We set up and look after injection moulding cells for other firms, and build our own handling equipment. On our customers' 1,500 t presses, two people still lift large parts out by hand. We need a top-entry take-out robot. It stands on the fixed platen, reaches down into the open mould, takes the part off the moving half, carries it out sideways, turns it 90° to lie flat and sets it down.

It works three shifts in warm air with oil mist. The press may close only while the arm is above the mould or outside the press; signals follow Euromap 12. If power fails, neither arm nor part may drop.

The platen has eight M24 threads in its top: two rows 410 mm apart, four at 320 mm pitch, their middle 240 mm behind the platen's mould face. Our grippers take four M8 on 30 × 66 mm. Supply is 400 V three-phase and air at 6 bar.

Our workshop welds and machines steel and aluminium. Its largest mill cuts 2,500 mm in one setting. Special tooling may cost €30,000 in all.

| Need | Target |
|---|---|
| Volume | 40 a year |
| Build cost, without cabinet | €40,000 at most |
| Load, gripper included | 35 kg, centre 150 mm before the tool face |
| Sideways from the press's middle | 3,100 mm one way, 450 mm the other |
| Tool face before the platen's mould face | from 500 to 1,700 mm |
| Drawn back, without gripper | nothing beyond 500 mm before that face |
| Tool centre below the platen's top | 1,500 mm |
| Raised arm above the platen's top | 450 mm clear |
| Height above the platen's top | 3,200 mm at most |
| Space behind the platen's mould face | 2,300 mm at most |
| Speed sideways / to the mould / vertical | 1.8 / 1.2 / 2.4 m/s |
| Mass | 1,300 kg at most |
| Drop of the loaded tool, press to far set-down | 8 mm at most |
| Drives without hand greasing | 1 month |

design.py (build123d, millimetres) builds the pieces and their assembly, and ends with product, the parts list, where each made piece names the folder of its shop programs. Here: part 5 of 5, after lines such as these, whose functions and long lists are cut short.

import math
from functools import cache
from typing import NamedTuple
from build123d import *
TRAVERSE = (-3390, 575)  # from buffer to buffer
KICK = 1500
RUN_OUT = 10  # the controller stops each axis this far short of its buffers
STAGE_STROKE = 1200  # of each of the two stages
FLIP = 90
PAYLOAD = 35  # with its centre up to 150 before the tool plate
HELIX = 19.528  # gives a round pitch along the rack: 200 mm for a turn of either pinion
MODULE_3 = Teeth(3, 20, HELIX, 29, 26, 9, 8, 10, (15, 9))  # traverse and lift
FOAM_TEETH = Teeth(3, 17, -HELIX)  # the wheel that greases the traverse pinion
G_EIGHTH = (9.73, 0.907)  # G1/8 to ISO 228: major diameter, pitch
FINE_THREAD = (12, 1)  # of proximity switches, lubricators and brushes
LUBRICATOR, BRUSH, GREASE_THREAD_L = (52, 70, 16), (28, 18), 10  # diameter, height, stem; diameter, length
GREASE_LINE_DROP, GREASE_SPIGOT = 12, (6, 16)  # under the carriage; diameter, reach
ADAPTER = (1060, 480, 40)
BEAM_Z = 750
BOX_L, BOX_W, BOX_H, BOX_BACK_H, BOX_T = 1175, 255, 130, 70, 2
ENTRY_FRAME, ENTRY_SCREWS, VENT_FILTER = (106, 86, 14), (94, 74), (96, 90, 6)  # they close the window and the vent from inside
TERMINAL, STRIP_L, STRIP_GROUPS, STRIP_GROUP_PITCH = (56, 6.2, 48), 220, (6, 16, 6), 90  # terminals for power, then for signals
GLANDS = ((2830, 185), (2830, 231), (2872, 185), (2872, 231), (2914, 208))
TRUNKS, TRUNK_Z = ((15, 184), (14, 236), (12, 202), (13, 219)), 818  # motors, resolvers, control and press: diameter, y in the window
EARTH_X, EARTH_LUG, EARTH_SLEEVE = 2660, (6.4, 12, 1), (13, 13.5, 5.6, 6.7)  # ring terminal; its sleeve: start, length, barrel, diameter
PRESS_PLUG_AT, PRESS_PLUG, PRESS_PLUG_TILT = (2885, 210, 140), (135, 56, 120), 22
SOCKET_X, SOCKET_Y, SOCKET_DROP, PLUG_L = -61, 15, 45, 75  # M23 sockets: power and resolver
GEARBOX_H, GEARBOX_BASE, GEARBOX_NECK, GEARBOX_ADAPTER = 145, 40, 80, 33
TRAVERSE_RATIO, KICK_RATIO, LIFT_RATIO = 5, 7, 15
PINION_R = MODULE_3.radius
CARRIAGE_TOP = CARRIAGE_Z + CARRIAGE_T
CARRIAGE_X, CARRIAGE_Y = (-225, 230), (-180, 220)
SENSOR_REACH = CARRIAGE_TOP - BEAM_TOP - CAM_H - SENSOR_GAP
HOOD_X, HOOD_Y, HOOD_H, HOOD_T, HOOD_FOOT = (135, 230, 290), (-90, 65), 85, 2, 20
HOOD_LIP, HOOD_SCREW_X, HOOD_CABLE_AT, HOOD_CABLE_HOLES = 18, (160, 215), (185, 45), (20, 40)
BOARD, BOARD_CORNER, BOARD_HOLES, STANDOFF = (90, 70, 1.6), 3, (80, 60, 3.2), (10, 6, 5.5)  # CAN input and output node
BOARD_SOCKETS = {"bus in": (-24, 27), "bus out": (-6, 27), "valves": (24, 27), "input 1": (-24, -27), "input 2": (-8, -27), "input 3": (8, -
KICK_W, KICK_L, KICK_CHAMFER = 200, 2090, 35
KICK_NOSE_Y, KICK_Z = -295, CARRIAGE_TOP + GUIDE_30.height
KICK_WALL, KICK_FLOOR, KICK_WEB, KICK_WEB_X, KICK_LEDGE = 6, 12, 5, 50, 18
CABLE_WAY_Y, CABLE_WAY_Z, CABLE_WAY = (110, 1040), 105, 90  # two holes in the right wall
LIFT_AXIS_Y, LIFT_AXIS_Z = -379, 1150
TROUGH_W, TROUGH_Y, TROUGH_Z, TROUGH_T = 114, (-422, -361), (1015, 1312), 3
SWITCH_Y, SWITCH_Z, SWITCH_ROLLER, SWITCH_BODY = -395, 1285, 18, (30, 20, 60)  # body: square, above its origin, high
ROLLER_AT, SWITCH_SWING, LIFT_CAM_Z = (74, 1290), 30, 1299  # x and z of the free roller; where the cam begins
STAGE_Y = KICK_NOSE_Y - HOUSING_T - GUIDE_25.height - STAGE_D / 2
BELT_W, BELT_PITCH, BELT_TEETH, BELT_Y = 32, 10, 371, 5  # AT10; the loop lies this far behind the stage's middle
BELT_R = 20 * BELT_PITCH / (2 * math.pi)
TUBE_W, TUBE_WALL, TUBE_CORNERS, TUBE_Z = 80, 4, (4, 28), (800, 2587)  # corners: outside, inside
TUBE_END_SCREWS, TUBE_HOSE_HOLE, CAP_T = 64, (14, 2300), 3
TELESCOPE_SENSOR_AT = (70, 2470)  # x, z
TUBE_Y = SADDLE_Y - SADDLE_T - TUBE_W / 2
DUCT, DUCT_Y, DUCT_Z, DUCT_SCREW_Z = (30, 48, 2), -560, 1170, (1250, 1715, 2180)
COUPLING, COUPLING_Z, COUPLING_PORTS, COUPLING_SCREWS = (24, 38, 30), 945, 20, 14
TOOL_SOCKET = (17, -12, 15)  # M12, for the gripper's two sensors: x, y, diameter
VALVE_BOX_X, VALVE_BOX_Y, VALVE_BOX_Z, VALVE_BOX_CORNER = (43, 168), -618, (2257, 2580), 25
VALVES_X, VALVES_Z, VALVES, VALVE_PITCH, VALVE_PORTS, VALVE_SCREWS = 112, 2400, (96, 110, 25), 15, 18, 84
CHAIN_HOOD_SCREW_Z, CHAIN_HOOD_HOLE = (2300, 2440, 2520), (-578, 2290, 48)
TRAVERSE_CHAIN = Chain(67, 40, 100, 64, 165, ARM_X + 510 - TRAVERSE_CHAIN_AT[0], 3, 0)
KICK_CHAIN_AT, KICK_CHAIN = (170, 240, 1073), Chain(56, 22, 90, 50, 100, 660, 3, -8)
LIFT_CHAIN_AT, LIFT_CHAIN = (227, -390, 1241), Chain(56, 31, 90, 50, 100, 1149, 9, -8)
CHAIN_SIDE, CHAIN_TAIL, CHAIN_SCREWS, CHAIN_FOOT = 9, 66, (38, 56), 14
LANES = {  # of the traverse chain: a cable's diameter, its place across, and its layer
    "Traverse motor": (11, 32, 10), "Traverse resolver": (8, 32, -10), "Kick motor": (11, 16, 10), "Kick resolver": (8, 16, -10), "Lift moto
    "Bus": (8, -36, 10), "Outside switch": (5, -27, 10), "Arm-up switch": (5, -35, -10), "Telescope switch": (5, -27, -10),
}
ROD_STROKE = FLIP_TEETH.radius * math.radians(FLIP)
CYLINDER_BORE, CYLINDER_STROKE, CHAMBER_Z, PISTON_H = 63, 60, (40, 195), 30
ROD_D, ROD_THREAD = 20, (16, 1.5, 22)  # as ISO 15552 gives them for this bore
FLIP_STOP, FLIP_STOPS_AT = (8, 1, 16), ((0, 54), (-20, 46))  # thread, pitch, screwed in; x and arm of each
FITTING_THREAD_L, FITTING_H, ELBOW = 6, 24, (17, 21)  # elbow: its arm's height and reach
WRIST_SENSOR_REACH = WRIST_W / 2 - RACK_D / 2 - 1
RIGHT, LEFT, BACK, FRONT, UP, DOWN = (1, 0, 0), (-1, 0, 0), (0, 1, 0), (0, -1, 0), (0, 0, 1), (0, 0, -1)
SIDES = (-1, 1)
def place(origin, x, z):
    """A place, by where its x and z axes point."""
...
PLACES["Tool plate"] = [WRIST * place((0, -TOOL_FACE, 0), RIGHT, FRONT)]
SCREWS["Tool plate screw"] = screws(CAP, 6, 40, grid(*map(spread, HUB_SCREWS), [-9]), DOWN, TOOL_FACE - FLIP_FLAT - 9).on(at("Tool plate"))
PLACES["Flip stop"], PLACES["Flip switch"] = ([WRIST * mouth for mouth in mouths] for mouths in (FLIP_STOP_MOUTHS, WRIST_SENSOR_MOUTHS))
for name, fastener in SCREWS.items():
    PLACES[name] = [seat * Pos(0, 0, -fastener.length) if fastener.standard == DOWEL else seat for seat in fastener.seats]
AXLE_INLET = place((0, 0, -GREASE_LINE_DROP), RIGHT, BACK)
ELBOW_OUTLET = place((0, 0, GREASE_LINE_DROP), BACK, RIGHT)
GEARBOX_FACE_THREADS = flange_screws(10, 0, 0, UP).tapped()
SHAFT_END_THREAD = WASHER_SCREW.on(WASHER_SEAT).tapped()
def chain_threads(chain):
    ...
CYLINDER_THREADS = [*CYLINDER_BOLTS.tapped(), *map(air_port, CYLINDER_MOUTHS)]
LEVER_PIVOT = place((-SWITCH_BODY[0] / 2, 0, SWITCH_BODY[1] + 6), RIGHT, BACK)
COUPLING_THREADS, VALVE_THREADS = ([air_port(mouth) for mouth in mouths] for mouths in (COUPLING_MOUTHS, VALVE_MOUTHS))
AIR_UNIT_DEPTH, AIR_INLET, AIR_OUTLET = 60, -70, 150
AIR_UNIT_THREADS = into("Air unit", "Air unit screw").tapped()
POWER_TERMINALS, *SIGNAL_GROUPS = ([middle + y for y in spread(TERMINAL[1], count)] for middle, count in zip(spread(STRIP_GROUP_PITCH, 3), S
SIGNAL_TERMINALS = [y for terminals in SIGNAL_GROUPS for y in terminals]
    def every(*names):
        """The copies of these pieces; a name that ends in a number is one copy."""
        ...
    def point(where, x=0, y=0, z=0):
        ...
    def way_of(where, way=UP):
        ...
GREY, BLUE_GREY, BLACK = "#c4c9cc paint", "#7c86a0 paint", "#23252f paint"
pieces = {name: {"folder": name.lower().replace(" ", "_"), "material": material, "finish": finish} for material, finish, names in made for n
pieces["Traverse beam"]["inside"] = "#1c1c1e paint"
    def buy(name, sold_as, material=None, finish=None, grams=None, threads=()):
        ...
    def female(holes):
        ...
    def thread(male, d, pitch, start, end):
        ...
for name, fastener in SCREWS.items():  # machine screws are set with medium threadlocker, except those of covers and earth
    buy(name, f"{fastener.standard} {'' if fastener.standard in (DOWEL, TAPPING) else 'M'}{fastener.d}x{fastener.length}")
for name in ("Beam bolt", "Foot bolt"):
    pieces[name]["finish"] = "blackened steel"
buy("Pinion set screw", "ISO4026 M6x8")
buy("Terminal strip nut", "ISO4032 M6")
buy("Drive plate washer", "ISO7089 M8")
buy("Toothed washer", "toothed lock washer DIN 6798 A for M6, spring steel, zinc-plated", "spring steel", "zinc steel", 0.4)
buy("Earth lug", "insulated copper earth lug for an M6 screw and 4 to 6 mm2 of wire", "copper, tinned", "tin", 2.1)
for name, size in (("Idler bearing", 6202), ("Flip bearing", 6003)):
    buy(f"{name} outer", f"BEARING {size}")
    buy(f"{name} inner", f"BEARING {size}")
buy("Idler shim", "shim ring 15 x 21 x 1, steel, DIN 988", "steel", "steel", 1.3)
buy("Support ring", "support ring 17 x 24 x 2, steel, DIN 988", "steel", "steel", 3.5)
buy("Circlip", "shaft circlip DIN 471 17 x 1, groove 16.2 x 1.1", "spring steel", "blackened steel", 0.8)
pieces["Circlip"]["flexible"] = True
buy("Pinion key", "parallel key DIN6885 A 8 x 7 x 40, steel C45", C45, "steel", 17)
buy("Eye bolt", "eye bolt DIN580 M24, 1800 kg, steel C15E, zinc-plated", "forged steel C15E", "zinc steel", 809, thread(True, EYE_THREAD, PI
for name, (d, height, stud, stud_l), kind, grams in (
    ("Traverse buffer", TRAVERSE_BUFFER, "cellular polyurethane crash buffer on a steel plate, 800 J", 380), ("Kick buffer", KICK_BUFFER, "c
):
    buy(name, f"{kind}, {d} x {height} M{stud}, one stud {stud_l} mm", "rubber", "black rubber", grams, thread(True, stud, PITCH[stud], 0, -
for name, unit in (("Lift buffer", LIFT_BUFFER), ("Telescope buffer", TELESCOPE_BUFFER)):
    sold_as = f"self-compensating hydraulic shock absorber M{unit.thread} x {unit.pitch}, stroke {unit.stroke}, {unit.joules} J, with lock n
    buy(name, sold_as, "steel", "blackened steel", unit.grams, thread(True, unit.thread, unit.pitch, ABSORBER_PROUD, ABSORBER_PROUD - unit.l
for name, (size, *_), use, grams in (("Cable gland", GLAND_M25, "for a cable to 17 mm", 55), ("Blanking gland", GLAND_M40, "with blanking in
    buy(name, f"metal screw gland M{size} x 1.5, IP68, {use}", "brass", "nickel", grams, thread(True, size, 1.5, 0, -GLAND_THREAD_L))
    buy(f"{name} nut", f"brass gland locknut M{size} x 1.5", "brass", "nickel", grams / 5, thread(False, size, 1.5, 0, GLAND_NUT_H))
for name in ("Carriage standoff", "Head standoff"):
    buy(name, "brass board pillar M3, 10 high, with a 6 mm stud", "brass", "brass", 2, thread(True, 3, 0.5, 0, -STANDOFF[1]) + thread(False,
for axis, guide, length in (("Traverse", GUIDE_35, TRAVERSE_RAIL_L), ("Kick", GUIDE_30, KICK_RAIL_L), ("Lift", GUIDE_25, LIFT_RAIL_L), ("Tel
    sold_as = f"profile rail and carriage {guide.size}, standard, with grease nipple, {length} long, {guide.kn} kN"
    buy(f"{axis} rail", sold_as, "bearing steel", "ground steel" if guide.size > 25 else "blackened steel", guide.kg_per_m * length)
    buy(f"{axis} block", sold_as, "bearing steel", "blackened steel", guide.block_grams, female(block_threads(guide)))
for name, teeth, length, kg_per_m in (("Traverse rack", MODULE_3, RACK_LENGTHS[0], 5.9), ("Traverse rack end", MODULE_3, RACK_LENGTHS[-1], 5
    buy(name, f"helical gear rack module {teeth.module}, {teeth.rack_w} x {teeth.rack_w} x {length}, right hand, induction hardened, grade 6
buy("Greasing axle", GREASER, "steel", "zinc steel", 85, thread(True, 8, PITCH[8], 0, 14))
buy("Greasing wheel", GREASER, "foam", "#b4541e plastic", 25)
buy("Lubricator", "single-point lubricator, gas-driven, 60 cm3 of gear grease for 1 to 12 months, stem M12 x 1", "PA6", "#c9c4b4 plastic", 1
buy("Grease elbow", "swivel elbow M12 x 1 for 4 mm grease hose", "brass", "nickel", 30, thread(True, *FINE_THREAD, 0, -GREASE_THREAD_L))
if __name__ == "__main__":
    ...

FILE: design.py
    buy("Kick brush", f"round grease brush {BRUSH[0]} mm for racks, socket M12 x 1", "PA6", "black plastic", 12, thread(False, *FINE_THREAD, 0, GREASE_THREAD_L))
    buy("Lift brush", f"round grease brush {BRUSH[0]} mm for racks, on a pipe M12 x 1", "PA6", "black plastic", 45, thread(True, *FINE_THREAD, 0, -GREASE_THREAD_L))
    for axis, rating, ratio, (case, stator, rotor) in (
        ("Traverse", "2 kW, 4.8 N m, 14.4 N m peak, 4000 rpm, with resolver and 24 V spring brake of 12 N m", TRAVERSE_RATIO, (1900, 2200, 1380)),
        ("Kick", "1 kW, 2.4 N m, 7.2 N m peak, 4000 rpm, with resolver and 24 V spring brake of 6 N m", KICK_RATIO, (1650, 1400, 930)),
        ("Lift", "3 kW, 4.8 N m, 14.4 N m peak, 6000 rpm, with resolver and 24 V spring brake of 12 N m", LIFT_RATIO, (1900, 2200, 1380)),
    ):
        motor = f"AC servo motor 400 V, 90 mm frame, thermal protector in the winding, {rating}"
        buy(f"{axis} motor", motor, "aluminium", BLACK, case, [
            {"male": True, "d": 23, "pitch": 1, "from": [SOCKET_X, y, MOTOR_LENGTHS[axis] - SOCKET_DROP], "to": [SOCKET_X, y, MOTOR_LENGTHS[axis] - SOCKET_DROP - 10]} for y in spread(2 * SOCKET_Y)])
        buy(f"{axis} stator", motor, "electrical steel", "copper", stator)
        buy(f"{axis} rotor", motor, "steel", "steel", rotor)
        buy(f"{axis} motor bearing", motor, "bearing steel", "steel", 105)
        buy(f"{axis} resolver", motor, "electrical steel", "steel", 180)
        buy(f"{axis} brake", motor, "steel", "blackened steel", 950)
        buy(f"{axis} motor plug", "keyed circular plug M23, 630 V 20 A, IP67", "zinc", "nickel", 90, thread(False, 23, 1, 0, -10))
        bevel = axis == "Lift"
        reducer = f"{'bevel ' * bevel}planetary gearbox {ratio} : 1, size 90, 120 N m, sealed and greased for life"
        motor_threads = MOTOR_SCREWS.on(BEVEL_INPUT if bevel else Pos(0, 0, GEARBOX_H)).tapped()
        buy(f"{axis} gearbox", reducer, "aluminium", BLACK if bevel else "#3d424c paint", 6500 if bevel else 3000, female(motor_threads + GEARBOX_FACE_THREADS * (not bevel)))
        buy(f"{axis} gearbox input", reducer, "steel", "steel", 400, female(CLAMP_SCREW.tapped(12)))
        buy(f"{axis} gearbox output", reducer, "steel", "steel", 2100 if bevel else 1100, female(SHAFT_END_THREAD))
    for name, chain, kg_per_m in (("Traverse chain", TRAVERSE_CHAIN, 1.9), ("Kick chain", KICK_CHAIN, 1.3), ("Lift chain", LIFT_CHAIN, 1.3)):
        sold_as = f"energy chain {chain.width} x {chain.height}, pitch {chain.pitch}, radius {chain.radius}, {chain.links} links, with end brackets that have M6 brass inserts and strain-relief combs"
        buy(name, sold_as, "PA6-GF30", "#2b2e36 plastic", kg_per_m * chain.links * chain.pitch, female(chain_threads(chain)))
        buy(f"{name} end", sold_as, "PA6-GF30", "#2b2e36 plastic", kg_per_m * CHAIN_TAIL, female(chain_threads(chain)))
    buy("Belt", f"timing belt AT10, {BELT_W} wide, {BELT_PITCH * BELT_TEETH} long, polyurethane with steel cords, open ended", "TPU", "black rubber", 750)
    pieces["Belt"]["flexible"] = True
    buy("Proximity switch", "inductive proximity switch M12 x 1, PNP, 24 V, 4 mm range", "brass", "nickel", 55, thread(True, *FINE_THREAD, 0, -SENSOR_REACH))
    for name, reach in (("Outside switch", SENSOR_REACH), ("Telescope switch", TELESCOPE_SENSOR_REACH)):
        buy(name, "fail-safe inductive proximity switch M12 x 1, two monitored outputs, PL d, 24 V, 4 mm range", "stainless steel", "nickel", 55, thread(True, *FINE_THREAD, 0, -reach))
    buy("Flip switch", "inductive proximity switch M8 x 1, PNP, normally closed, 24 V, 1.5 mm range", "stainless steel", "nickel", 12, thread(True, 8, 1, 0, -WRIST_SENSOR_REACH))
    buy("Flip stop", "hardened stop screw M8 x 1 with lock nut", "steel", "blackened steel", 18, thread(True, *FLIP_STOP[:2], 0, -FLIP_STOP[2]))
    TANDEM = f"round tandem air cylinder, bore {CYLINDER_BORE}, stroke {CYLINDER_STROKE}, 10 bar, ported through its rod, with adjustable air cushions, guide bands, lip seals and wiper"
    buy("Flip cylinder", TANDEM, "aluminium", "aluminium", 1700, female(CYLINDER_THREADS))
    buy("Flip cylinder rod", TANDEM, "stainless steel", "ground steel", 1100, thread(True, *ROD_THREAD[:2], 0, -ROD_THREAD[2]))
    LIMIT_SWITCH = "roller lever limit switch, spring return, two positive-opening normally closed contacts, 24 V 3 A, IP67"
    buy("Arm-up switch", LIMIT_SWITCH, "zinc", "#b9bcbc paint", 140, female(SWITCH_SCREWS.tapped()))
    buy("Arm-up lever", LIMIT_SWITCH, "steel", "zinc steel", 20)
    for name, hole, sheet in (
        ("Switch grommet", HOOD_CABLE_HOLES[0], HOOD_T), ("Bus grommet", HOOD_CABLE_HOLES[1], HOOD_T), ("Head grommet", CHAIN_HOOD_HOLE[2], TROUGH_T),
        ("Beam grommet", CABLE_WAY, KICK_WALL), ("Hose grommet", TUBE_HOSE_HOLE[0], TUBE_WALL),
    ):
        buy(name, f"rubber grommet for a {hole} mm hole in {sheet} mm sheet", "rubber", "black rubber", hole * (sheet + 6) / 100)
    for name, hose in (("Coupling fitting", 6), ("Valve fitting", 6), ("Barrel fitting", 6), ("Supply fitting", 10)):
        buy(name, f"straight push-in connector G1/8 for {hose} mm air hose, 10 bar", "brass", "nickel", 12, thread(True, *G_EIGHTH, 0, -FITTING_THREAD_L))
    buy("Throttle elbow", "push-in one-way throttle G1/8, 6 mm tube, elbow, 10 bar", "brass", "nickel", 22, thread(True, *G_EIGHTH, 0, -FITTING_THREAD_L))
    buy("Tool coupling", "two-way air coupling block G1/8, with a four-pole M12 socket", "aluminium", "#d8562a paint", 140, female(COUPLING_THREADS))
    buy("Valve terminal", "valve terminal 24 V 6 W, 10 bar, with inlet check valve and pressure switch: 5/3 closed-centre valve with exhaust throttles, "
        "normally open 3/2 gripper valve, normally open vacuum ejector with check valve, blow-off and switch", "aluminium", "#4a4d55 paint", 1000, female(VALVE_THREADS))
    buy("Air unit", "air service unit G1/2: lockable shut-off and exhaust valve, filter with drain, regulator 0.5 to 10 bar with gauge", "zinc", "#2c2a2a paint", 1500, female(AIR_UNIT_THREADS))
    buy("Terminal strip", f"terminal strip on DIN rail, {sum(STRIP_GROUPS)} four-level terminals, 4 mm2, 500 V 24 A, with partition and shield bar", "PA6", "grey plastic", 850)
    buy("Entry frame", "split cable entry frame with rubber inserts for 14 cables, strain relief, IP54, M4 inserts", "PA6-GF30", "black plastic", 130, female(ENTRY_FRAME_SCREWS.tapped(ENTRY_FRAME[2])))
    buy("Vent filter", "self-adhesive enclosure vent filter, IP54, 96 x 90", "foam", "black plastic", 8)
    buy("Press plug", "heavy-duty plug and housing, 32 poles, Euromap 12", "aluminium", "#9b9da0 paint", 900)

    # ------------------------------------------------------------ What moves as one
    def motor_of(axis):
        return [f"{axis} {part}" for part in ("gearbox", "motor", "stator", "motor bearing", "resolver", "brake", "motor plug", "motor screw", "gearbox screw")]

    def listed(names):
        return every(*names.split(", "))

    bodies = {
        "frame": every("Platen adapter"),
        "carriage": every(*motor_of("Traverse"), *motor_of("Kick")) + listed(
            "Carriage plate, Traverse block, Traverse block screw, Kick block, Kick block screw, Greasing axle, Drive post, Drive post screw, Drive plate, Drive plate washer, Drive plate screw, Buffer post, "
            "Traverse block pin, Kick block pin, Striker, Striker screw, Lubricator-1, Lubricator-2, Grease elbow, Kick brush, Outside switch, "
            "Buffer post screw, Kick buffer, Proximity switch, Sensor angle, Sensor angle screw, Chain arm, Chain arm screw, Traverse chain end, Arm chain screw, Kick tray, Kick tray screw, Kick chain, "
            "Kick tray chain screw, Carriage hood, Carriage hood screw, Switch grommet, Bus grommet, Node board-1, Carriage standoff, Carriage board screw"),
        "kick beam": every(*motor_of("Lift")) + listed(
            "Kick beam, Beam grommet, Kick rail, Kick rail screw, Kick rack, Kick rack screw, Kick stop, Kick stop screw, Switch cam-2, Switch cam-3, Kick cam screw, Tail cover, Tail cover screw, Chain driver, "
            "Chain driver screw, Kick chain end, Driver chain screw, Housing plate, Housing screw, Housing dowel, Gearbox cheek, Gearbox cheek screw, Gearbox cheek dowel, Trough cheek, Trough cheek screw, "
            "Trough cheek dowel, Lift block, Lift block screw, Chain trough, Trough arm, Trough stay, Trough screw, Lift chain, Trough chain screw, Switch plate, Switch plate screw, "
            "Arm-up switch, Switch screw, Belt clamp-1, Clamp plate-1, Housing clamp screw, Housing belt screw, Lift block pin, Lubricator-3, Lift brush"),
        "first stage": listed(
            "First stage, Lift rail, Lift rail screw, Telescope rail, Telescope rail screw, Lift rack, Lift rack screw, Lift cam, Lift cam screw, Switch cam-4, Telescope cam screw, Stop plate, Lift buffer, Telescope buffer, Idler head, "
            "Idler head screw, Tension screw, Idler axle, Idler bearing inner, Idler shim, Belt"),
        "lower idler": listed("Idler-1, Idler bearing outer-1, Idler bearing outer-2"),
        "upper idler": listed("Idler-2, Idler bearing outer-3, Idler bearing outer-4"),
        "second stage": listed(
            "Saddle, Telescope block, Telescope block screw, Belt clamp-2, Clamp plate-2, Saddle clamp screw, Second stage, Second stage screw, Second stage dowel, Tube cap, Tube cap screw, "
            "Hose grommet, Hose duct, Duct screw, Tool coupling, Coupling screw, Coupling fitting, Valve box shelf, Shelf screw, Valve box window, Window screw, Valve terminal, Valve terminal screw, "
            "Valve fitting, Supply fitting, Node board-2, Head standoff, Head board screw, Chain hood, Chain hood screw, Head grommet, Lift chain end, Chain anchor, Anchor screw, Height flag, Flag screw, Foot plate, Foot plate screw, "
            "Saddle belt screw, Saddle stop, Saddle stop screw, Telescope block pin, Telescope switch, Tube plug screw, Hood chain screw, "
            "Wrist body, Wrist screw, Wrist dowel, Flip cylinder, Cylinder screw, Barrel fitting, Throttle elbow, Rack pad, Rack pad screw, Flip bearing outer, Flip stop, Flip switch"),
        "piston": listed("Flip cylinder rod, Flip rack"),
        "tool plate": listed("Tool plate, Tool plate screw, Flip pinion, Pinion set screw, Flip axle, Flip bearing inner, Support ring, Circlip"),
        "greasing wheel": every("Greasing wheel"),
        "switch lever": every("Arm-up lever"),
        "press plug": every("Press plug"),
    }
    PINIONS = {"Traverse": "Pinion-1", "Kick": "Kick pinion-1", "Lift": "Pinion-2"}
    for k, (axis, pinion) in enumerate(PINIONS.items(), 1):
        bodies[f"{axis.lower()} pinion"] = every(f"{axis} gearbox output", pinion, f"Pinion key-{k}", f"End washer-{k}", f"{axis} pinion screw")
        bodies[f"{axis.lower()} rotor"] = every(f"{axis} rotor", f"{axis} gearbox input", f"{axis} hub screw")

    def joined(how, first, second):
        return [[a, b, how] for a in listed(first) for b in listed(second)]

    joins = [
        # MAG fillet welds, made before the faces are painted
        *joined("weld", "Riser wall, Riser end", "Riser foot, Riser flange"),
        *joined("weld", "Riser end", "Riser wall"),
        *joined("weld", "Riser pad", "Riser flange"),
        *joined("weld", "Riser rib", "Riser foot, Riser wall-2"),
        *joined("weld", "Rail seat, Rack seat", "Traverse beam"),
        *([f"Stop lug-{k}", f"Stop base-{k}", "weld"] for k in (1, 2)),
        *joined("weld", "Air bracket", "Chain tray"),
        *joined("press", "Housing dowel", "Kick beam"),
        *joined("press", "Traverse block pin, Kick block pin", "Carriage plate"),
        *joined("press", "Gearbox cheek dowel, Trough cheek dowel, Lift block pin", "Housing plate"),
        *joined("press", "Second stage dowel, Telescope block pin", "Saddle"),
        *joined("press", "Wrist dowel, Flip bearing outer", "Wrist body"),
        *([f"Idler bearing outer-{k + 1}", f"Idler-{k // 2 + 1}", "press"] for k in range(4)),
        *([f"{axis} gearbox input-1", f"{axis} rotor-1", "clamp"] for axis in DRIVES),
        *joined("glue", "Vent filter", "Terminal box"),
        *joined("snap", "Circlip", "Flip axle"),
        *joined("snap", "Switch grommet, Bus grommet", "Carriage hood"),
        *joined("snap", "Head grommet", "Chain hood"),
        *joined("snap", "Beam grommet", "Kick beam"),
        *joined("snap", "Hose grommet", "Second stage"),
    ]

    def slide(name, on, moves, where, axis, limits):
        return {"name": name, "type": "slide", "on": on, "moves": moves, "at": point(where), "axis": list(axis), "range": list(limits)}

    def spin(name, on, where):
        return {"name": name, "type": "hinge", "on": on, "moves": name, "at": point(where), "axis": way_of(where)}

    KICK_ENDS = (-RUN_OUT, KICK + RUN_OUT)
    joints = [
        slide("traverse", "frame", "carriage", at("Carriage plate"), RIGHT, TRAVERSE),
        slide("kick", "carriage", "kick beam", ARM * Pos(0, 0, KICK_Z), FRONT, KICK_ENDS),
        slide("lift", "kick beam", "first stage", ARM * Pos(0, STAGE_Y, LIFT_AXIS_Z), DOWN, (0, STAGE_STROKE)),
        slide("telescope", "first stage", "second stage", at("Belt clamp", 2), DOWN, (0, STAGE_STROKE)),
        {"name": "flip", "type": "hinge", "on": "second stage", "moves": "tool plate", "at": point(WRIST), "axis": list(RIGHT), "range": [0, FLIP]},
        slide("piston", "second stage", "piston", at("Flip cylinder rod"), UP, (0, ROD_STROKE)),
        spin("greasing wheel", "carriage", at("Greasing wheel")),
        spin("lower idler", "first stage", at("Idler", 1) * Rot(180, 0, 0)),
        spin("upper idler", "first stage", at("Idler", 2)),
        {**spin("switch lever", "kick beam", at("Arm-up lever") * LEVER_PIVOT), "range": [-SWITCH_SWING, 0]},
        {"name": "press plug", "type": "hinge", "on": "frame", "moves": "press plug", "at": point(at("Press plug"), z=PRESS_PLUG[2] / 2 + 22), "axis": list(BACK), "range": [-20, 20], "slack": True},
    ]
    TURN = 180 / math.pi / PINION_R  # degrees of a pinion for each mm of its rack
    couples = [
        {"follows": "greasing wheel", "drive": "traverse pinion", "ratio": -MODULE_3.count / FOAM_TEETH.count, "between": ["Greasing wheel-1", "Pinion-1"]},
        {"follows": "flip", "drive": "piston", "ratio": FLIP / ROD_STROKE, "between": ["Flip pinion-1", "Flip rack-1"]},
        # The belt's rear run is clamped to the housing and its front run to the saddle, which doubles the stroke.
        {"follows": "upper idler", "drive": "lift", "ratio": 180 / math.pi / BELT_R, "between": ["Idler-2", "Clamp plate-1"], "belt": "Belt-1"},
        {"follows": "lower idler", "drive": "upper idler", "ratio": 1, "between": ["Idler-1", "Idler-2"], "belt": "Belt-1"},
        {"follows": "telescope", "drive": "upper idler", "ratio": math.radians(BELT_R), "between": ["Clamp plate-2", "Idler-2"], "belt": "Belt-1"},
    ]
    for axis, on, rack, sense, ratio in (("Traverse", "carriage", "Traverse rack-4", 1, TRAVERSE_RATIO), ("Kick", "carriage", "Kick rack-1", -1, KICK_RATIO), ("Lift", "kick beam", "Lift rack-1", -1, LIFT_RATIO)):
        name = axis.lower()
        joints += [spin(f"{name} pinion", on, DRIVES[axis]), spin(f"{name} rotor", on, MOTORS[axis])]
        couples += [
            {"follows": f"{name} pinion", "drive": name, "ratio": sense * TURN, "between": [PINIONS[axis], rack]},
            {"follows": f"{name} rotor", "drive": f"{name} pinion", "ratio": ratio, "between": every(f"{axis} gearbox input", f"{axis} gearbox output"), "unit": True},
        ]
    stops = [{"joint": joint, "at": end, "between": pair.split(", ")} for joint, end, pair in (
        ("traverse", TRAVERSE[0], "Striker-1, Traverse buffer-1"), ("traverse", TRAVERSE[1], "Striker-2, Traverse buffer-2"),
        ("kick", KICK_ENDS[0], "Kick stop-1, Kick buffer-1"), ("kick", KICK_ENDS[1], "Kick stop-2, Kick buffer-3"),
        ("lift", 0, "Lift buffer-1, Housing plate-1"), ("lift", STAGE_STROKE, "Lift buffer-2, Housing plate-1"),
        ("telescope", 0, "Saddle stop-2, Telescope buffer-2"), ("telescope", STAGE_STROKE, "Saddle stop-1, Telescope buffer-1"),
        ("flip", 0, "Tool plate-1, Flip stop-1"), ("flip", FLIP, "Tool plate-1, Flip stop-2"),
    )]
    drives = [
        {"joint": "traverse", "by": every("Traverse motor", "Traverse rotor"), "rated": 730, "peak": 2190, "speed": 2000, "brake": True},
        {"joint": "kick", "by": every("Kick motor", "Kick rotor"), "rated": 510, "peak": 1530, "speed": 1400, "brake": True},
        {"joint": "lift", "by": every("Lift motor", "Lift rotor"), "rated": 2120, "peak": 3700, "speed": 1330, "brake": True},
        # 6 bar on both pistons: 128 N m holds the tool upright, where the payload asks 70 at rest and 113 as the arm pulls out at 6 m/s2
        {"joint": "piston", "by": every("Flip cylinder", "Flip cylinder rod"), "rated": 3360, "peak": 3550, "speed": 57},
    ]

    # ------------------------------------------------------------ Order of assembly
    def put(names, way=None, travel=0, **more):
        return {"put": listed(names), **({"from": list(way), "travel": travel} if way else {}), **more}

    def drive_in(names, travel=None):
        """Screws, dowels and threaded parts go in along their own axes; those that point the same way share a step."""
        steps = []
        for name in names.split(", "):
            ways = {}
            for copy in every(name):
                piece, number = copy.rsplit("-", 1)
                ways.setdefault(tuple(way_of(at(piece, int(number)))), []).append(copy)
            steps += [{"put": same, "from": list(way), "travel": travel or SCREWS[name].length + 50} for way, same in ways.items()]
        return steps

    def group(name, *steps):
        return {"group": name, "steps": list(steps)}

    def gear_set(axis, k):
        out = way_of(DRIVES[axis], DOWN)
        return group(
            f"{axis} drive", put(f"{axis} gearbox, {axis} gearbox input, {axis} gearbox output"), *drive_in(f"Pinion key-{k}", 80),
            put(PINIONS[axis], out, 60), put(f"End washer-{k}", out, 20), *drive_in(f"{axis} pinion screw"))

    def motor_steps(axis):
        parts = [f"{axis} {part}" for part in ("motor", "stator", "rotor", "motor bearing", "resolver", "brake")]
        return [put(", ".join(parts), UP, 60), *drive_in(f"{axis} motor screw, {axis} hub screw"), put(f"{axis} motor plug", DOWN, 20)]

    def idler_head(k):
        axle, a, b = way_of(at("Idler", k)), 2 * k - 1, 2 * k
        other = [-v for v in axle]
        return [
            group(f"idler {k}", put(f"Idler-{k}"), put(f"Idler bearing outer-{a}, Idler bearing inner-{a}", other, 20), put(f"Idler bearing outer-{b}, Idler bearing inner-{b}", axle, 20),
                  put(f"Idler axle-{k}", axle, 100), put(f"Idler shim-{a}", other, 40), put(f"Idler shim-{b}", axle, 40)),
            group(f"head {k}", put(f"Idler head-{k}"), put(f"@idler {k}", way_of(at("Idler head", k), DOWN), 80), *drive_in(f"Tension screw-{a}, Tension screw-{b}", 70)),
        ]

    order = [
        put("Platen adapter"),
        group("riser", put("Riser foot"), put("Riser wall-2", UP, 20), put("Riser rib, Riser end", FRONT, 20), put("Riser wall-1", FRONT, 20), put("Riser flange", UP, 20), put("Riser pad", UP, 20)),
        put("@riser", UP, 20), *drive_in("Foot bolt"),
        group("beam", put("Traverse beam"), put("Rail seat-1, Rail seat-3, Rack seat-1", UP, 20), put("Rail seat-2, Rail seat-4, Rack seat-2", UP, 20), put("Nut bar", LEFT, 1500)),
        put("@beam", UP, 20), *drive_in("Beam bolt"),
        put("Traverse rail", UP, 40), *drive_in("Traverse rail screw"),
        *(put(rack, UP, 40) for rack in every("Traverse rack", "Traverse rack end")), *drive_in("Traverse rack screw"),
        put("Switch cam-1, Mould cam, Outside cam", UP, 40), *drive_in("Traverse cam screw"),
        put("Traverse block", RIGHT, 1300),
        *(group(f"cover {k}", put(f"End cover-{k}"), *drive_in(f"Blanking gland-{k}", 20), put(f"Blanking gland nut-{k}", (-side, 0, 0), 20)) for k, side in enumerate(SIDES, 1)),
        put("@cover 1", LEFT, 20), put("@cover 2", RIGHT, 20), *drive_in("End cover screw"),
        group("tray", put("Chain tray"), put("Air bracket", BACK, 20)),
        put("@tray", BACK, 20), *drive_in("Tray screw"), *drive_in("Cable gland", 20), put("Cable gland nut", UP, 120),
        group("terminal box", put("Terminal box"), put("Vent filter", UP, 140), put("Entry frame", LEFT, 20), *drive_in("Entry frame screw")),
        put("@terminal box", UP, 250), *drive_in("Terminal box screw"), put("Toothed washer", BACK, 20), put("Earth lug", BACK, 20), *drive_in("Earth screw"),

        put("Terminal strip", UP, 140), *drive_in("Terminal strip screw"), put("Terminal strip nut", DOWN, 30),
        put("Air unit", DOWN, 100), *drive_in("Air unit screw"),
        *(group(f"stop {k}", put(f"Stop base-{k}"), put(f"Stop lug-{k}", UP, 20)) for k in (1, 2)),
        put("@stop 1", UP, 50), put("@stop 2", UP, 50), *drive_in("Stop screw"), *drive_in("Eye bolt, Traverse buffer", 40),
        gear_set("Traverse", 1),
        group("carriage", put("Carriage plate"), *drive_in("Traverse block pin, Kick block pin"), put("Drive post, Buffer post", UP, 50), *drive_in("Drive post screw, Buffer post screw"),
              *drive_in("Kick buffer", 30), put("Striker-1", LEFT, 20), put("Striker-2", RIGHT, 20), *drive_in("Striker screw"), put("Chain arm", DOWN, 200), *drive_in("Chain arm screw"),
              put("Greasing axle, Greasing wheel, Grease elbow", DOWN, 30), put("@Traverse drive", UP, 100), *drive_in("Traverse gearbox screw")),
        *idler_head(1), *idler_head(2),
        *(group(f"stop plate {k}", put(f"Stop plate-{k}"), put(f"Lift buffer-{k}, Telescope buffer-{k}", way, 50)) for k, way in enumerate((DOWN, UP), 1)),
        group("first stage", put("First stage"), put("Lift rail", BACK, 30), put("Telescope rail", FRONT, 30), *drive_in("Lift rail screw, Telescope rail screw"),
              put("Lift rack", LEFT, 30), *drive_in("Lift rack screw"), put("Lift cam, Switch cam-4", RIGHT, 20), *drive_in("Lift cam screw, Telescope cam screw"),
              put("Lift block", DOWN, 450), put("Telescope block", UP, 450), put("@stop plate 1", DOWN, 40), put("@stop plate 2", UP, 40), put("@head 1", DOWN, 20), put("@head 2", UP, 20),
              *drive_in("Idler head screw"), put("Clamp plate-1", BACK, 80), put("Clamp plate-2", FRONT, 80), put("Belt", in_place="threaded"),
              put("Belt clamp-1", BACK, 60), put("Belt clamp-2", FRONT, 60), *drive_in("Housing belt screw, Saddle belt screw")),
        gear_set("Lift", 3),
        group("kick beam", put("Kick beam"), put("Beam grommet", RIGHT, 15), put("Kick rail, Kick stop", DOWN, 30), *drive_in("Kick rail screw, Kick stop screw"),
              put("Kick rack", LEFT, 30), *drive_in("Kick rack screw"), put("Switch cam-2, Switch cam-3", RIGHT, 20), *drive_in("Kick cam screw"), put("Tail cover", BACK, 20), *drive_in("Tail cover screw"),
              put("Housing plate", FRONT, 20), *drive_in("Housing screw, Housing dowel, Lift block pin"), *drive_in("Lift brush", 20), put("Gearbox cheek", LEFT, 20), put("Trough cheek", RIGHT, 20),
              *drive_in("Gearbox cheek screw, Gearbox cheek dowel, Trough cheek screw, Trough cheek dowel"), put("@Lift drive", LEFT, 80), *drive_in("Lift gearbox screw"),
              put("@first stage", FRONT, 200), *drive_in("Lift block screw, Housing clamp screw"),
              # The blocks are run onto the rails first, and screwed down where the rails hold them.
              put("Kick block", BACK, KICK_L), put("@carriage", path=[[-1, 0, 0], [0, 0, -120]]), *drive_in("Kick block screw")),
        # The pinion goes down into its rack along the slant of the teeth.
        put("@kick beam", path=[[round(MODULE_3.rack_w * math.tan(math.radians(HELIX)), 2), 0, MODULE_3.rack_w], [0, 0, 100]]), *drive_in("Traverse block screw"),
        gear_set("Kick", 2),
        group("kick drive", put("Drive plate"), put("@Kick drive", UP, 80), *drive_in("Kick gearbox screw")),
        put("@kick drive", path=[[-5, 0, 0], [0, 0, 250]]), put("Drive plate washer", UP, 20), *drive_in("Drive plate screw"),
        *motor_steps("Kick"), *motor_steps("Traverse"), *motor_steps("Lift"),
        group("saddle", put("Saddle"), *drive_in("Telescope block pin"), put("Saddle stop", BACK, 20), *drive_in("Saddle stop screw")),
        put("@saddle", FRONT, 40), *drive_in("Telescope block screw, Saddle clamp screw"), *drive_in("Telescope switch", TELESCOPE_SENSOR_REACH + 5), put("Height flag", BACK, 20), *drive_in("Flag screw"),
        put("Second stage", FRONT, 20), *drive_in("Second stage screw, Second stage dowel"), put("Hose grommet", RIGHT, 10), put("Tube cap", UP, 20), *drive_in("Tube cap screw, Tube plug screw"),
        group("flip cylinder", put("Flip cylinder, Flip cylinder rod"), *drive_in("Barrel fitting", 10), put("Foot plate", DOWN, 110), *drive_in("Cylinder screw"), put("Flip rack", DOWN, 30)),
        put("@flip cylinder", DOWN, 380), *drive_in("Foot plate screw"), *drive_in("Throttle elbow", 20),
        put("Wrist body", DOWN, 240), *drive_in("Wrist screw, Wrist dowel"), *drive_in("Rack pad", 40), *drive_in("Rack pad screw"),
        put("Flip pinion", FRONT, 80), put("Support ring-1", LEFT, 30), put("Support ring-2", RIGHT, 30),
        put("Flip bearing outer-1, Flip bearing inner-1", LEFT, 30), put("Flip bearing outer-2, Flip bearing inner-2", RIGHT, 30),
        put("Flip axle", RIGHT, 70), put("Circlip", LEFT, 10), *drive_in("Pinion set screw", 30), *drive_in("Flip stop, Flip switch", 40),
        put("Tool plate", FRONT, 20), *drive_in("Tool plate screw"),
        put("Hose duct, Tool coupling", RIGHT, 20), *drive_in("Duct screw, Coupling screw"), *drive_in("Coupling fitting", 10),
        group("valves", put("Valve terminal"), *drive_in("Valve fitting, Supply fitting", 10)),
        put("@valves", FRONT, 90), *drive_in("Valve terminal screw"), *drive_in("Head standoff", 10), put("Node board-2", FRONT, 80), *drive_in("Head board screw"),
        put("Valve box shelf", FRONT, 110), *drive_in("Shelf screw"),
        group("arm-up switch", put("Switch plate"), put("Arm-up switch, Arm-up lever", LEFT, 20), *drive_in("Switch screw")),
        put("@arm-up switch", RIGHT, 40), *drive_in("Switch plate screw"),
        group("lift chain", put("Lift chain, Lift chain end"), put("Chain trough", BACK, 70), *drive_in("Trough chain screw"), put("Chain hood", FRONT, 140), put("Head grommet", LEFT, 10),
              put("Chain anchor", RIGHT, 20), *drive_in("Hood chain screw, Anchor screw")),
        put("Trough arm, Trough stay", RIGHT, 20), put("@lift chain", RIGHT, 40), *drive_in("Trough screw, Chain hood screw"),
        put("Sensor angle", UP, 20), *drive_in("Sensor angle screw"), put("Kick brush", BACK, 60), *drive_in("Lubricator", 20), *drive_in("Proximity switch, Outside switch", SENSOR_REACH + 5),
        *drive_in("Carriage standoff", 10), put("Node board-1", UP, 20), *drive_in("Carriage board screw"),
        group("kick chain", put("Kick chain, Kick chain end"), put("Chain driver", DOWN, 20), *drive_in("Driver chain screw"), put("Kick tray", DOWN, 60), *drive_in("Kick tray chain screw")),
        put("@kick chain", UP, 300), *drive_in("Kick tray screw, Chain driver screw"),
        put("Traverse chain, Traverse chain end", RIGHT, 2100), *drive_in("Tray chain screw, Arm chain screw"),
        put("Press plug", DOWN, 20),
        put("Terminal box lid", UP, 100), *drive_in("Lid screw"),
        group("carriage hood", put("Carriage hood"), put("Switch grommet", FRONT, 10), put("Bus grommet", BACK, 10)), put("@carriage hood", UP, 100), *drive_in("Carriage hood screw"),
        put("Valve box window", FRONT, 60), *drive_in("Window screw"),
    ]

    # ------------------------------------------------------------ Cables and hoses
    def lay(body, d, *corners, on=ARM):
        """Points along straight runs on one body, joined by bends of up to six diameters' radius."""
        spots = [Vector(corner) if isinstance(corner, list) else (on * Pos(*corner)).position for corner in corners]
        legs = [b - a for a, b in zip(spots, spots[1:])]
        turns = [0, *(math.tan(math.radians(a.get_angle(b)) / 2) for a, b in zip(legs, legs[1:])), 0]
        room = [leg.length / (a + b + 1e-9) for leg, a, b in zip(legs, turns, turns[1:])]
        trims = [0, *(turn * min(6 * d, 0.98 * a, 0.98 * b) for turn, a, b in zip(turns[1:], room, room[1:])), 0]
        way = []
        for start, leg, before, after in zip(spots, legs, trims, trims[1:]):
            ends = [before, leg.length - after] if leg.length - before - after > d / 2 or not before * after else [before]
            way += [[body, [round(v, 1) for v in start + leg.normalized() * s], [round(v, 3) for v in leg.normalized()]] for s in ends]
        return way

    def in_chain(axis, lane, layer=0):
        """A lane's way round a chain's loop, and where it enters and leaves the chain."""
        chain, loop_body = {"Traverse": (TRAVERSE_CHAIN, "carriage"), "Kick": (KICK_CHAIN, "carriage"), "Lift": (LIFT_CHAIN, "first stage")}[axis]
        where, r = at(f"{axis} chain"), chain.radius
        loop = (chain.pitch * chain.links - math.pi * r + chain.lead) / 2
        bend = [[loop_body, point(where, x, lane, z), way_of(where, way)] for x, z, way in ((loop, layer, RIGHT), (loop + r - layer, r, UP), (loop, 2 * r - layer, LEFT))]
        return point(where, -CHAIN_TAIL, lane, layer), bend, point(where, chain.lead - CHAIN_TAIL, lane, 2 * r - layer)

    def ahead(spot, way, distance):
        return [a + b * distance for a, b in zip(spot, way)]

    def plugged(where, z, reach):
        """The last straight run into a socket, plug or fitting."""
        return point(where, z=z + reach), point(where, z=z)

    def socket(board, name, reach=34):
        return plugged(at("Node board", board) * Pos(*BOARD_SOCKETS[name]), BOARD[2] + 10, reach)

    def terminal(y, z, side=1):
        return point(at("Terminal strip"), side * TERMINAL[0] / 2, y, z)

    def to_carriage(name, y):
        """From a terminal through the entry frame and a lane of the traverse chain."""
        d, lane, layer = LANES[name]
        enter, bend, leave = in_chain("Traverse", lane, layer)
        start = terminal(y, enter[2] - BEAM_Z - BOX_T)
        return d, lay("frame", d, start, ahead(start, RIGHT, 30), ahead(enter, LEFT, 194), enter) + bend, leave

    def to_kick_chain(d, leave, lane, arched=False):
        """Across the carriage, from the traverse chain to the kick chain."""
        enter = in_chain("Kick", lane)[0]
        over = [ahead(leave, LEFT, 40), (315, leave[1], 1245), (240, 160, 1245)] if arched else [(268 - lane / 3, leave[1], 1112)]
        return lay("carriage", d, leave, *over, (255 - lane / 3, 112 + lane, 1100), ahead(enter, FRONT, 62 - lane), enter)

    def to_housing(d, lane, *onward):
        """Through the kick chain and the kick beam's right cell, and out at its nose."""
        _, bend, leave = in_chain("Kick", lane)
        z, cell, (nose, tail) = KICK_Z + CABLE_WAY_Z - 0.8 * lane, KICK_SIDE - 22, (KICK_NOSE_Y + y for y in CABLE_WAY_Y)
        return bend + lay("kick beam", d, leave, ahead(leave, FRONT, 30), (125, tail + 8, z + 6), (cell, tail - 22, z), (cell, nose + 35, z), (140 - lane / 2, nose - 30, z), *onward)

    def to_head(d, kick_lane, lane, *onward):
        """On from the kick chain, up the trough and through the lift chain into the valve box."""
        enter, bend, leave = in_chain("Lift", lane)
        x = LIFT_CHAIN_AT[0] - lane
        return to_housing(d, kick_lane, (x - 30, -275, 1130), (x - 30, -280, 950), (x, LIFT_CHAIN_AT[1], 950), enter) + bend + lay("second stage", d, leave, ahead(leave, DOWN, 32), *onward)

    def down_duct(x, y):
        return (x, y, VALVE_BOX_Z[0] + 28), (x, y, DUCT_Z - 30)

    def cable(d, through, finish="black rubber"):
        return {"d": d, "finish": finish, "through": through}

    cables = []
    for k, ((d, way_in), (x, y), pole) in enumerate(zip(TRUNKS, GLANDS, (POWER_TERMINALS[2], SIGNAL_TERMINALS[12], SIGNAL_TERMINALS[1]))):  # trunks from the cabinet: motors, resolvers, control
        end, y_out = terminal(pole, TERMINAL[2] - 6), y + 0.5 * (208 - y)
        hanging = (2415 + 14 * k, 210, 8), (2440 + 14 * k, 210, 95), (2690 + 12 * k, y_out, 330), (x - 12, y, 610), (x, y, 680)
        onward = (x, y, TRUNK_Z), (x - 46, way_in, TRUNK_Z), (2735, way_in, TRUNK_Z), ahead(end, RIGHT, 40), end
        cables.append(cable(d, lay("frame", d, *hanging, *onward, on=Location())))
    COIL_AT, COIL, COIL_TURNS = (2940, 205, 360), (92, 122), 5  # the spare length of the cable to the press
    coil = [["frame", [round(v, 1) for v in (COIL_AT[0] - (COIL[0] + 7 * (k // 4 % 3)) * math.cos(a) - 0.25 * COIL[1] * math.sin(-a), COIL_AT[1] + 3.6 * k - 30, COIL_AT[2] - (COIL[1] + 5 * (k // 4 % 2)) * math.sin(a))],
             [round(v, 3) for v in Vector(COIL[0] * math.sin(a) + 0.25 * COIL[1] * math.cos(a), 2, -COIL[1] * math.cos(a)).normalized()]] for k, a in enumerate(row(0, math.pi / 2, 4 * COIL_TURNS + 1))]
    start, way_in = terminal(SIGNAL_TERMINALS[6], TERMINAL[2] - 6), TRUNKS[3][1]
    cables.append(cable(13, lay("frame", 13, start, ahead(start, RIGHT, 50), (2735, way_in, TRUNK_Z), (2815, way_in, TRUNK_Z), (*GLANDS[3], TRUNK_Z), (*GLANDS[3], 600), (2845, 180, 480), on=Location())
                        + coil + lay("press plug", 13, *plugged(at("Press plug"), PRESS_PLUG[2] / 2 + 22, 20)), "#55565a rubber"))
    inlet, outlet = (point(at("Air unit"), x, -AIR_UNIT_DEPTH / 2) for x in (AIR_INLET, AIR_OUTLET))
    cables.append(cable(15, lay("frame", 40, (2040, 210, 70), (2300, 210, 150), (2495, 210, 280), (2630, 190, 465), (2745, 160, 625), (2845, 135, 692), (2895, 150, 706), ahead(inlet, LEFT, 45), inlet, on=Location()), "#24407e rubber"))
    lug, end = at("Earth lug") * place((sum(EARTH_SLEEVE[:2]), 0, EARTH_SLEEVE[2] / 2), BACK, RIGHT), terminal(POWER_TERMINALS[-1], TERMINAL[2] - 6, -1)
    cables.append(cable(3.5, lay("frame", 3.5, *plugged(lug, 0, 130)[::-1], ahead(end, LEFT, 40), end), "#8fb02a plastic"))  # earth, 4 mm2

    for k, (axis, use, plug, pole) in enumerate((  # motor and resolver cables on the carriage
        ("Traverse", "motor", 1, POWER_TERMINALS[4]), ("Traverse", "resolver", 2, SIGNAL_TERMINALS[11]), ("Kick", "motor", 1, POWER_TERMINALS[2]), ("Kick", "resolver", 2, SIGNAL_TERMINALS[9]),
    )):
        d, way, leave = to_carriage(f"{axis} {use}", pole)
        end, y = point(at(f"{axis} motor plug", plug), z=-PLUG_L), CARRIAGE_Y[1] + 37 - 10 * k
        rise = [[end[0], 130, 1050]] if axis == "Traverse" else [[end[0], y, 1130]]
        cables.append(cable(d, way + lay("carriage", d, leave, (370, leave[1], leave[2]), (270, y, 1030), [end[0], y, 1030], *rise, ahead(end, DOWN, 70), end)))
    for k, (use, lane, plug, pole) in enumerate((("motor", 0, 1, POWER_TERMINALS[0]), ("resolver", 13, 2, SIGNAL_TERMINALS[7]))):  # and those of the lift
        d, way, leave = to_carriage(f"Lift {use}", pole)
        end, y = point(at("Lift motor plug", plug), z=-PLUG_L), -262 + 14 * k
        under = (175, y, 1090), (185, y, 940), (50, y, 850 + 20 * k), (-50, y, 1000), (-230, y, 1030), (-282, y - 30, 1215), ahead(end, DOWN, 85), end
        cables.append(cable(d, way + to_kick_chain(d, leave, lane, arched=plug == 1) + to_housing(d, lane, *under), "#3a352e rubber"))
    d, way, leave = to_carriage("Arm-up switch", SIGNAL_TERMINALS[0])  # the three lines of the mould's interlock
    top = point(at("Arm-up switch"), -SWITCH_BODY[0] / 2, 0, sum(SWITCH_BODY[1:]) + 14)
    cables.append(cable(d, way + to_kick_chain(d, leave, 23) + to_housing(d, 23, (135, -300, 1230), (125, -345, 1450), ahead(top, UP, 70), top)))
    d, way, leave = to_carriage("Telescope switch", SIGNAL_TERMINALS[2])
    onward = (160, -582, 2280), (135, -598, 2340), (TELESCOPE_SENSOR_AT[0], -596, 2440), *plugged(at("Telescope switch"), 24, 40)
    cables.append(cable(d, way + to_kick_chain(d, leave, 30) + to_head(d, 30, 0, *onward)))
    hole = (HOOD_CABLE_AT[0], HOOD_Y[1], CARRIAGE_TOP + HOOD_CABLE_AT[1])
    d, way, leave = to_carriage("Outside switch", SIGNAL_TERMINALS[4])
    onward = (258, leave[1], 1104), (236, 128, 1100), (hole[0] + 5, 105, hole[2] - 8), (hole[0] + 5, 40, hole[2] - 8), (160, 0, 1112), *plugged(at("Outside switch"), 24, 40)
    cables.append(cable(d, way + lay("carriage", d, leave, *onward)))
    d, way, leave = to_carriage("Bus", SIGNAL_TERMINALS[1])  # bus to the carriage's node
    cables.append(cable(8, way + lay("carriage", 8, leave, (262, leave[1], 1116), (240, 135, 1116), (hole[0] + 7, 110, hole[2] + 6), (hole[0] + 7, 50, hole[2] + 6), *socket(1, "bus in")), "#4b3a66 rubber"))
    enter = in_chain("Kick", -24)[0]  # and on to the head's node
    onward = (158, -590, 2292), (156, -600, 2400), (150, -600, 2500), *socket(2, "bus in", 60)
    cables.append(cable(8, lay("carriage", 8, *socket(1, "bus out", 27)[::-1], (hole[0] - 4, 45, hole[2]), (hole[0] - 4, 90, hole[2]), ahead(enter, FRONT, 40), enter) + to_head(8, -24, -14, *onward), "#4b3a66 rubber"))
    enter, bend, leave = in_chain("Traverse", 0, -10)  # air, from the regulator to the valves
    loop = outlet, ahead(outlet, RIGHT, 30), (3215, 236, 580), (3110, 270, 520), (2990, 290, 590), (*GLANDS[4], 640), (*GLANDS[4], 798), (2956, enter[1], 798), (3060, *enter[1:]), (3140, *enter[1:])
    cables.append(cable(10, lay("frame", 10, *loop, on=Location()) + bend + to_kick_chain(10, leave, -12) + to_head(10, -12, 14, (155, -570, 2292), *plugged(at("Supply fitting"), FITTING_H, 30))))
    for k, detour in enumerate((((122, -115, hole[2]), (hole[0] - 3, -120, hole[2]), (hole[0] - 3, -60, hole[2])), ((240, -105, 1100), (hole[0] + 3, -118, hole[2]), (hole[0] + 3, -60, hole[2]))), 1):  # traverse and kick switches
        cables.append(cable(4, lay("carriage", 4, *plugged(at("Proximity switch", k), 24, 22)[::-1], *detour, *socket(1, f"input {k}"))))
    coils = plugged(at("Valve terminal") * Pos(0, 38), VALVES[2] + 36, 22)
    cables.append(cable(6, lay("second stage", 6, *socket(2, "valves", 66)[::-1], *coils), "grey rubber"))
    vacuum_switch = plugged(at("Valve terminal") * Pos(2 * VALVE_PITCH, 0), VALVES[2] + 28, 30)
    cables.append(cable(3.5, lay("second stage", 3.5, *socket(2, "input 3", 64)[::-1], *vacuum_switch), "grey rubber"))
    for k in (1, 2):  # the flip's end switches
        x, y = 46 + 5 * k, DUCT_Y - 17
        down = (x + 20, -590, 2440 + 8 * k), (x + 4, -590, 2340), *down_duct(x, y), (x, -588, 1050), (x + 8, -588, 830)
        cables.append(cable(3.5, lay("second stage", 3.5, *socket(2, f"input {k}", 55)[::-1], *down, *plugged(at("Flip switch", k), 16, 14))))
    x, y = TUBE_SIDE + COUPLING[0] / 2 + TOOL_SOCKET[0], DUCT_Y + TOOL_SOCKET[1]  # the gripper's sensors
    down = (110, -604, 2440), (70, -596, 2340), *down_duct(x - 6, y), *plugged(at("Tool coupling") * Pos(*TOOL_SOCKET[:2]), COUPLING[2] / 2, 90)
    cables.append(cable(5, lay("second stage", 5, *socket(2, "tool", 60)[::-1], *down)))
    inlet, outlet = plugged(at("Greasing axle") * AXLE_INLET, GREASE_SPIGOT[1], 160), plugged(at("Grease elbow") * ELBOW_OUTLET, GREASE_SPIGOT[1], 30)
    cables.append(cable(4, lay("carriage", 4, *outlet[::-1], *inlet), "#b9b6ae plastic"))  # grease
    valves = [plugged(fitting, FITTING_H, 24)[::-1] for fitting in PLACES["Valve fitting"]]
    elbow = plugged(at("Throttle elbow") * place((0, 0, ELBOW[0]), BACK, RIGHT), ELBOW[1], 22)
    for hose in (
        (*valves[0], (60, TUBE_Y, TUBE_HOSE_HOLE[1]), (0, TUBE_Y, TUBE_HOSE_HOLE[1]), point(at("Barrel fitting"), z=FITTING_H)),
        (*valves[1], *down_duct(60, DUCT_Y + 16), (56, -531, 1060), (56, -531, 910), *elbow),
        (*valves[2], *down_duct(52, DUCT_Y + 6), *plugged(at("Coupling fitting", 4), FITTING_H, 60)),
        (*valves[3], *down_duct(52, DUCT_Y - 6), *plugged(at("Coupling fitting", 3), FITTING_H, 60)),
    ):
        cables.append(cable(6, lay("second stage", 6, *hose), "#b9b6ae plastic"))

    product = {
        "name": "Top-entry take-out robot for a large injection moulding machine",
        "yearly": 40,

        "pieces": pieces,
        "bodies": bodies,
        "joins": joins,
        # Each pair is lined up and screwed together before its dowel holes are drilled and reamed through both; it is marked, and stays a pair.
        "tolerances": {"together": [["Kick beam", "Housing plate"], ["Housing plate", "Gearbox cheek"], ["Housing plate", "Trough cheek"], ["Saddle", "Second stage"], ["Wrist body", "Foot plate"]]},
        "joints": joints,
        "couples": couples,
        "followers": [{"joint": "switch lever", "between": ["Arm-up lever-1", "Lift cam-1"], "toward": 1}],
        "stops": stops,
        "drives": drives,
        "slings": [["Traverse chain-1", "frame", "carriage"], ["Kick chain-1", "carriage", "kick beam"], ["Lift chain-1", "kick beam", "second stage"]],
        "tools": [{"on": "Tool plate-1", "at": point(at("Tool plate")), "payload_kg": PAYLOAD}],
        "carries": [{"on": ["Tool plate-1"], "newtons": round(9.81 * PAYLOAD)}],
        # The floor cabinet holds the isolator with its 16 A breaker, three servo drives, the fused 24 V supply, the processor and the safety relay; it is left out.
        # Earth: the motor trunk's green-yellow core goes by the terminal strip to each motor, and to a screw of its own in terminal box and beam.
        # Rails: 400 V three-phase, 13 A, to the drives; 24 V 5 A from the cabinet's supply; safe 24 V, which the safety relay switches; 5 V 0.1 A on each node; air at 6 bar.
        # Traverse, kick and lift motors: one drive each (13, 7 and 20 A peak), by the motor trunk, the six power terminals and a shielded 4 x 1.5 mm2 cable.
        # Their three brakes: 24 V 0.8 A from each drive's brake output, on a pair in the motor's cable; they hold when the power is off.
        # Resolvers and thermal protectors: to their drives by the resolver trunk and a shielded cable of four pairs each; all shields are clamped on the strip's bar.
        # Bus: 24 V, safe 24 V and CAN by the control trunk to the carriage's node, and on behind its 1 A fuse through the kick and lift chains to the head's node.
        # Carriage node: input 1 reads the traverse's home cam and the mould cam, off which the arm may not dive inside the press; input 2 reads both ends of the kick.
        # Head node: inputs 1 and 2 read the flip's ends, input 3 the vacuum and pressure switches, and the tool socket two sensors on the gripper.
        # Its five fused high-side 24 V 50 mA outputs work the flip (two, from safe 24 V), open the gripper, stop the vacuum and blow off; without power the part stays held.
        # Mould area free, on the Euromap 12 plug: (arm-up switch and telescope switch) or outside switch, each wired in two channels straight to the safety relay.
        # The lift cam forces the arm-up switch open over the whole stroke; the telescope switch drops out when the second stage leaves its top, as it does if the belt parts.
        # Stop buttons on the pendant and the press open that relay: the drives brake under power (stop category 1), then lose their torque and drop their brakes.
        # It also cuts safe 24 V, so the flip's valve centres and blocks the cylinder. Low pressure stops all axes; the terminal's check valve keeps the air in.
        # The racks run open: the robot works overhead in a fenced cell, whose gate switch opens the same relay.
        "cables": cables,
        "order": order,
        "show": [
            {"move": {"traverse": -2700, "kick": 800}, "seconds": 1.7},
            {"move": {"lift": 900}, "seconds": 1.15},
            {"move": {"kick": 950}, "seconds": 0.35},
            {"move": {"kick": 800}, "seconds": 0.35},
            {"move": {"lift": 0}, "seconds": 1.15},
            {"move": {"traverse": 0, "kick": 300, "piston": ROD_STROKE}, "seconds": 1.7},
            {"move": {"lift": 500}, "seconds": 0.85},
            {"move": {"lift": 0, "kick": 0, "piston": 0}, "seconds": 1},
        ],
        "stands": False,
        "mounted": ["Platen adapter-1"],
        "edge": [0, -1, ADAPTER[1] / 2],  # the platen's face; the arm dives into the open mould in front of it
        "spec": {
            "grams": 1150000,
            "volts": 400,
            "flows": [{"of": "air", "bar": 6, "in": point(at("Coupling fitting", 3), z=FITTING_H - 2), "out": point(at("Coupling fitting", 1), z=FITTING_H - 2), "bore": 4}],
        },
    }
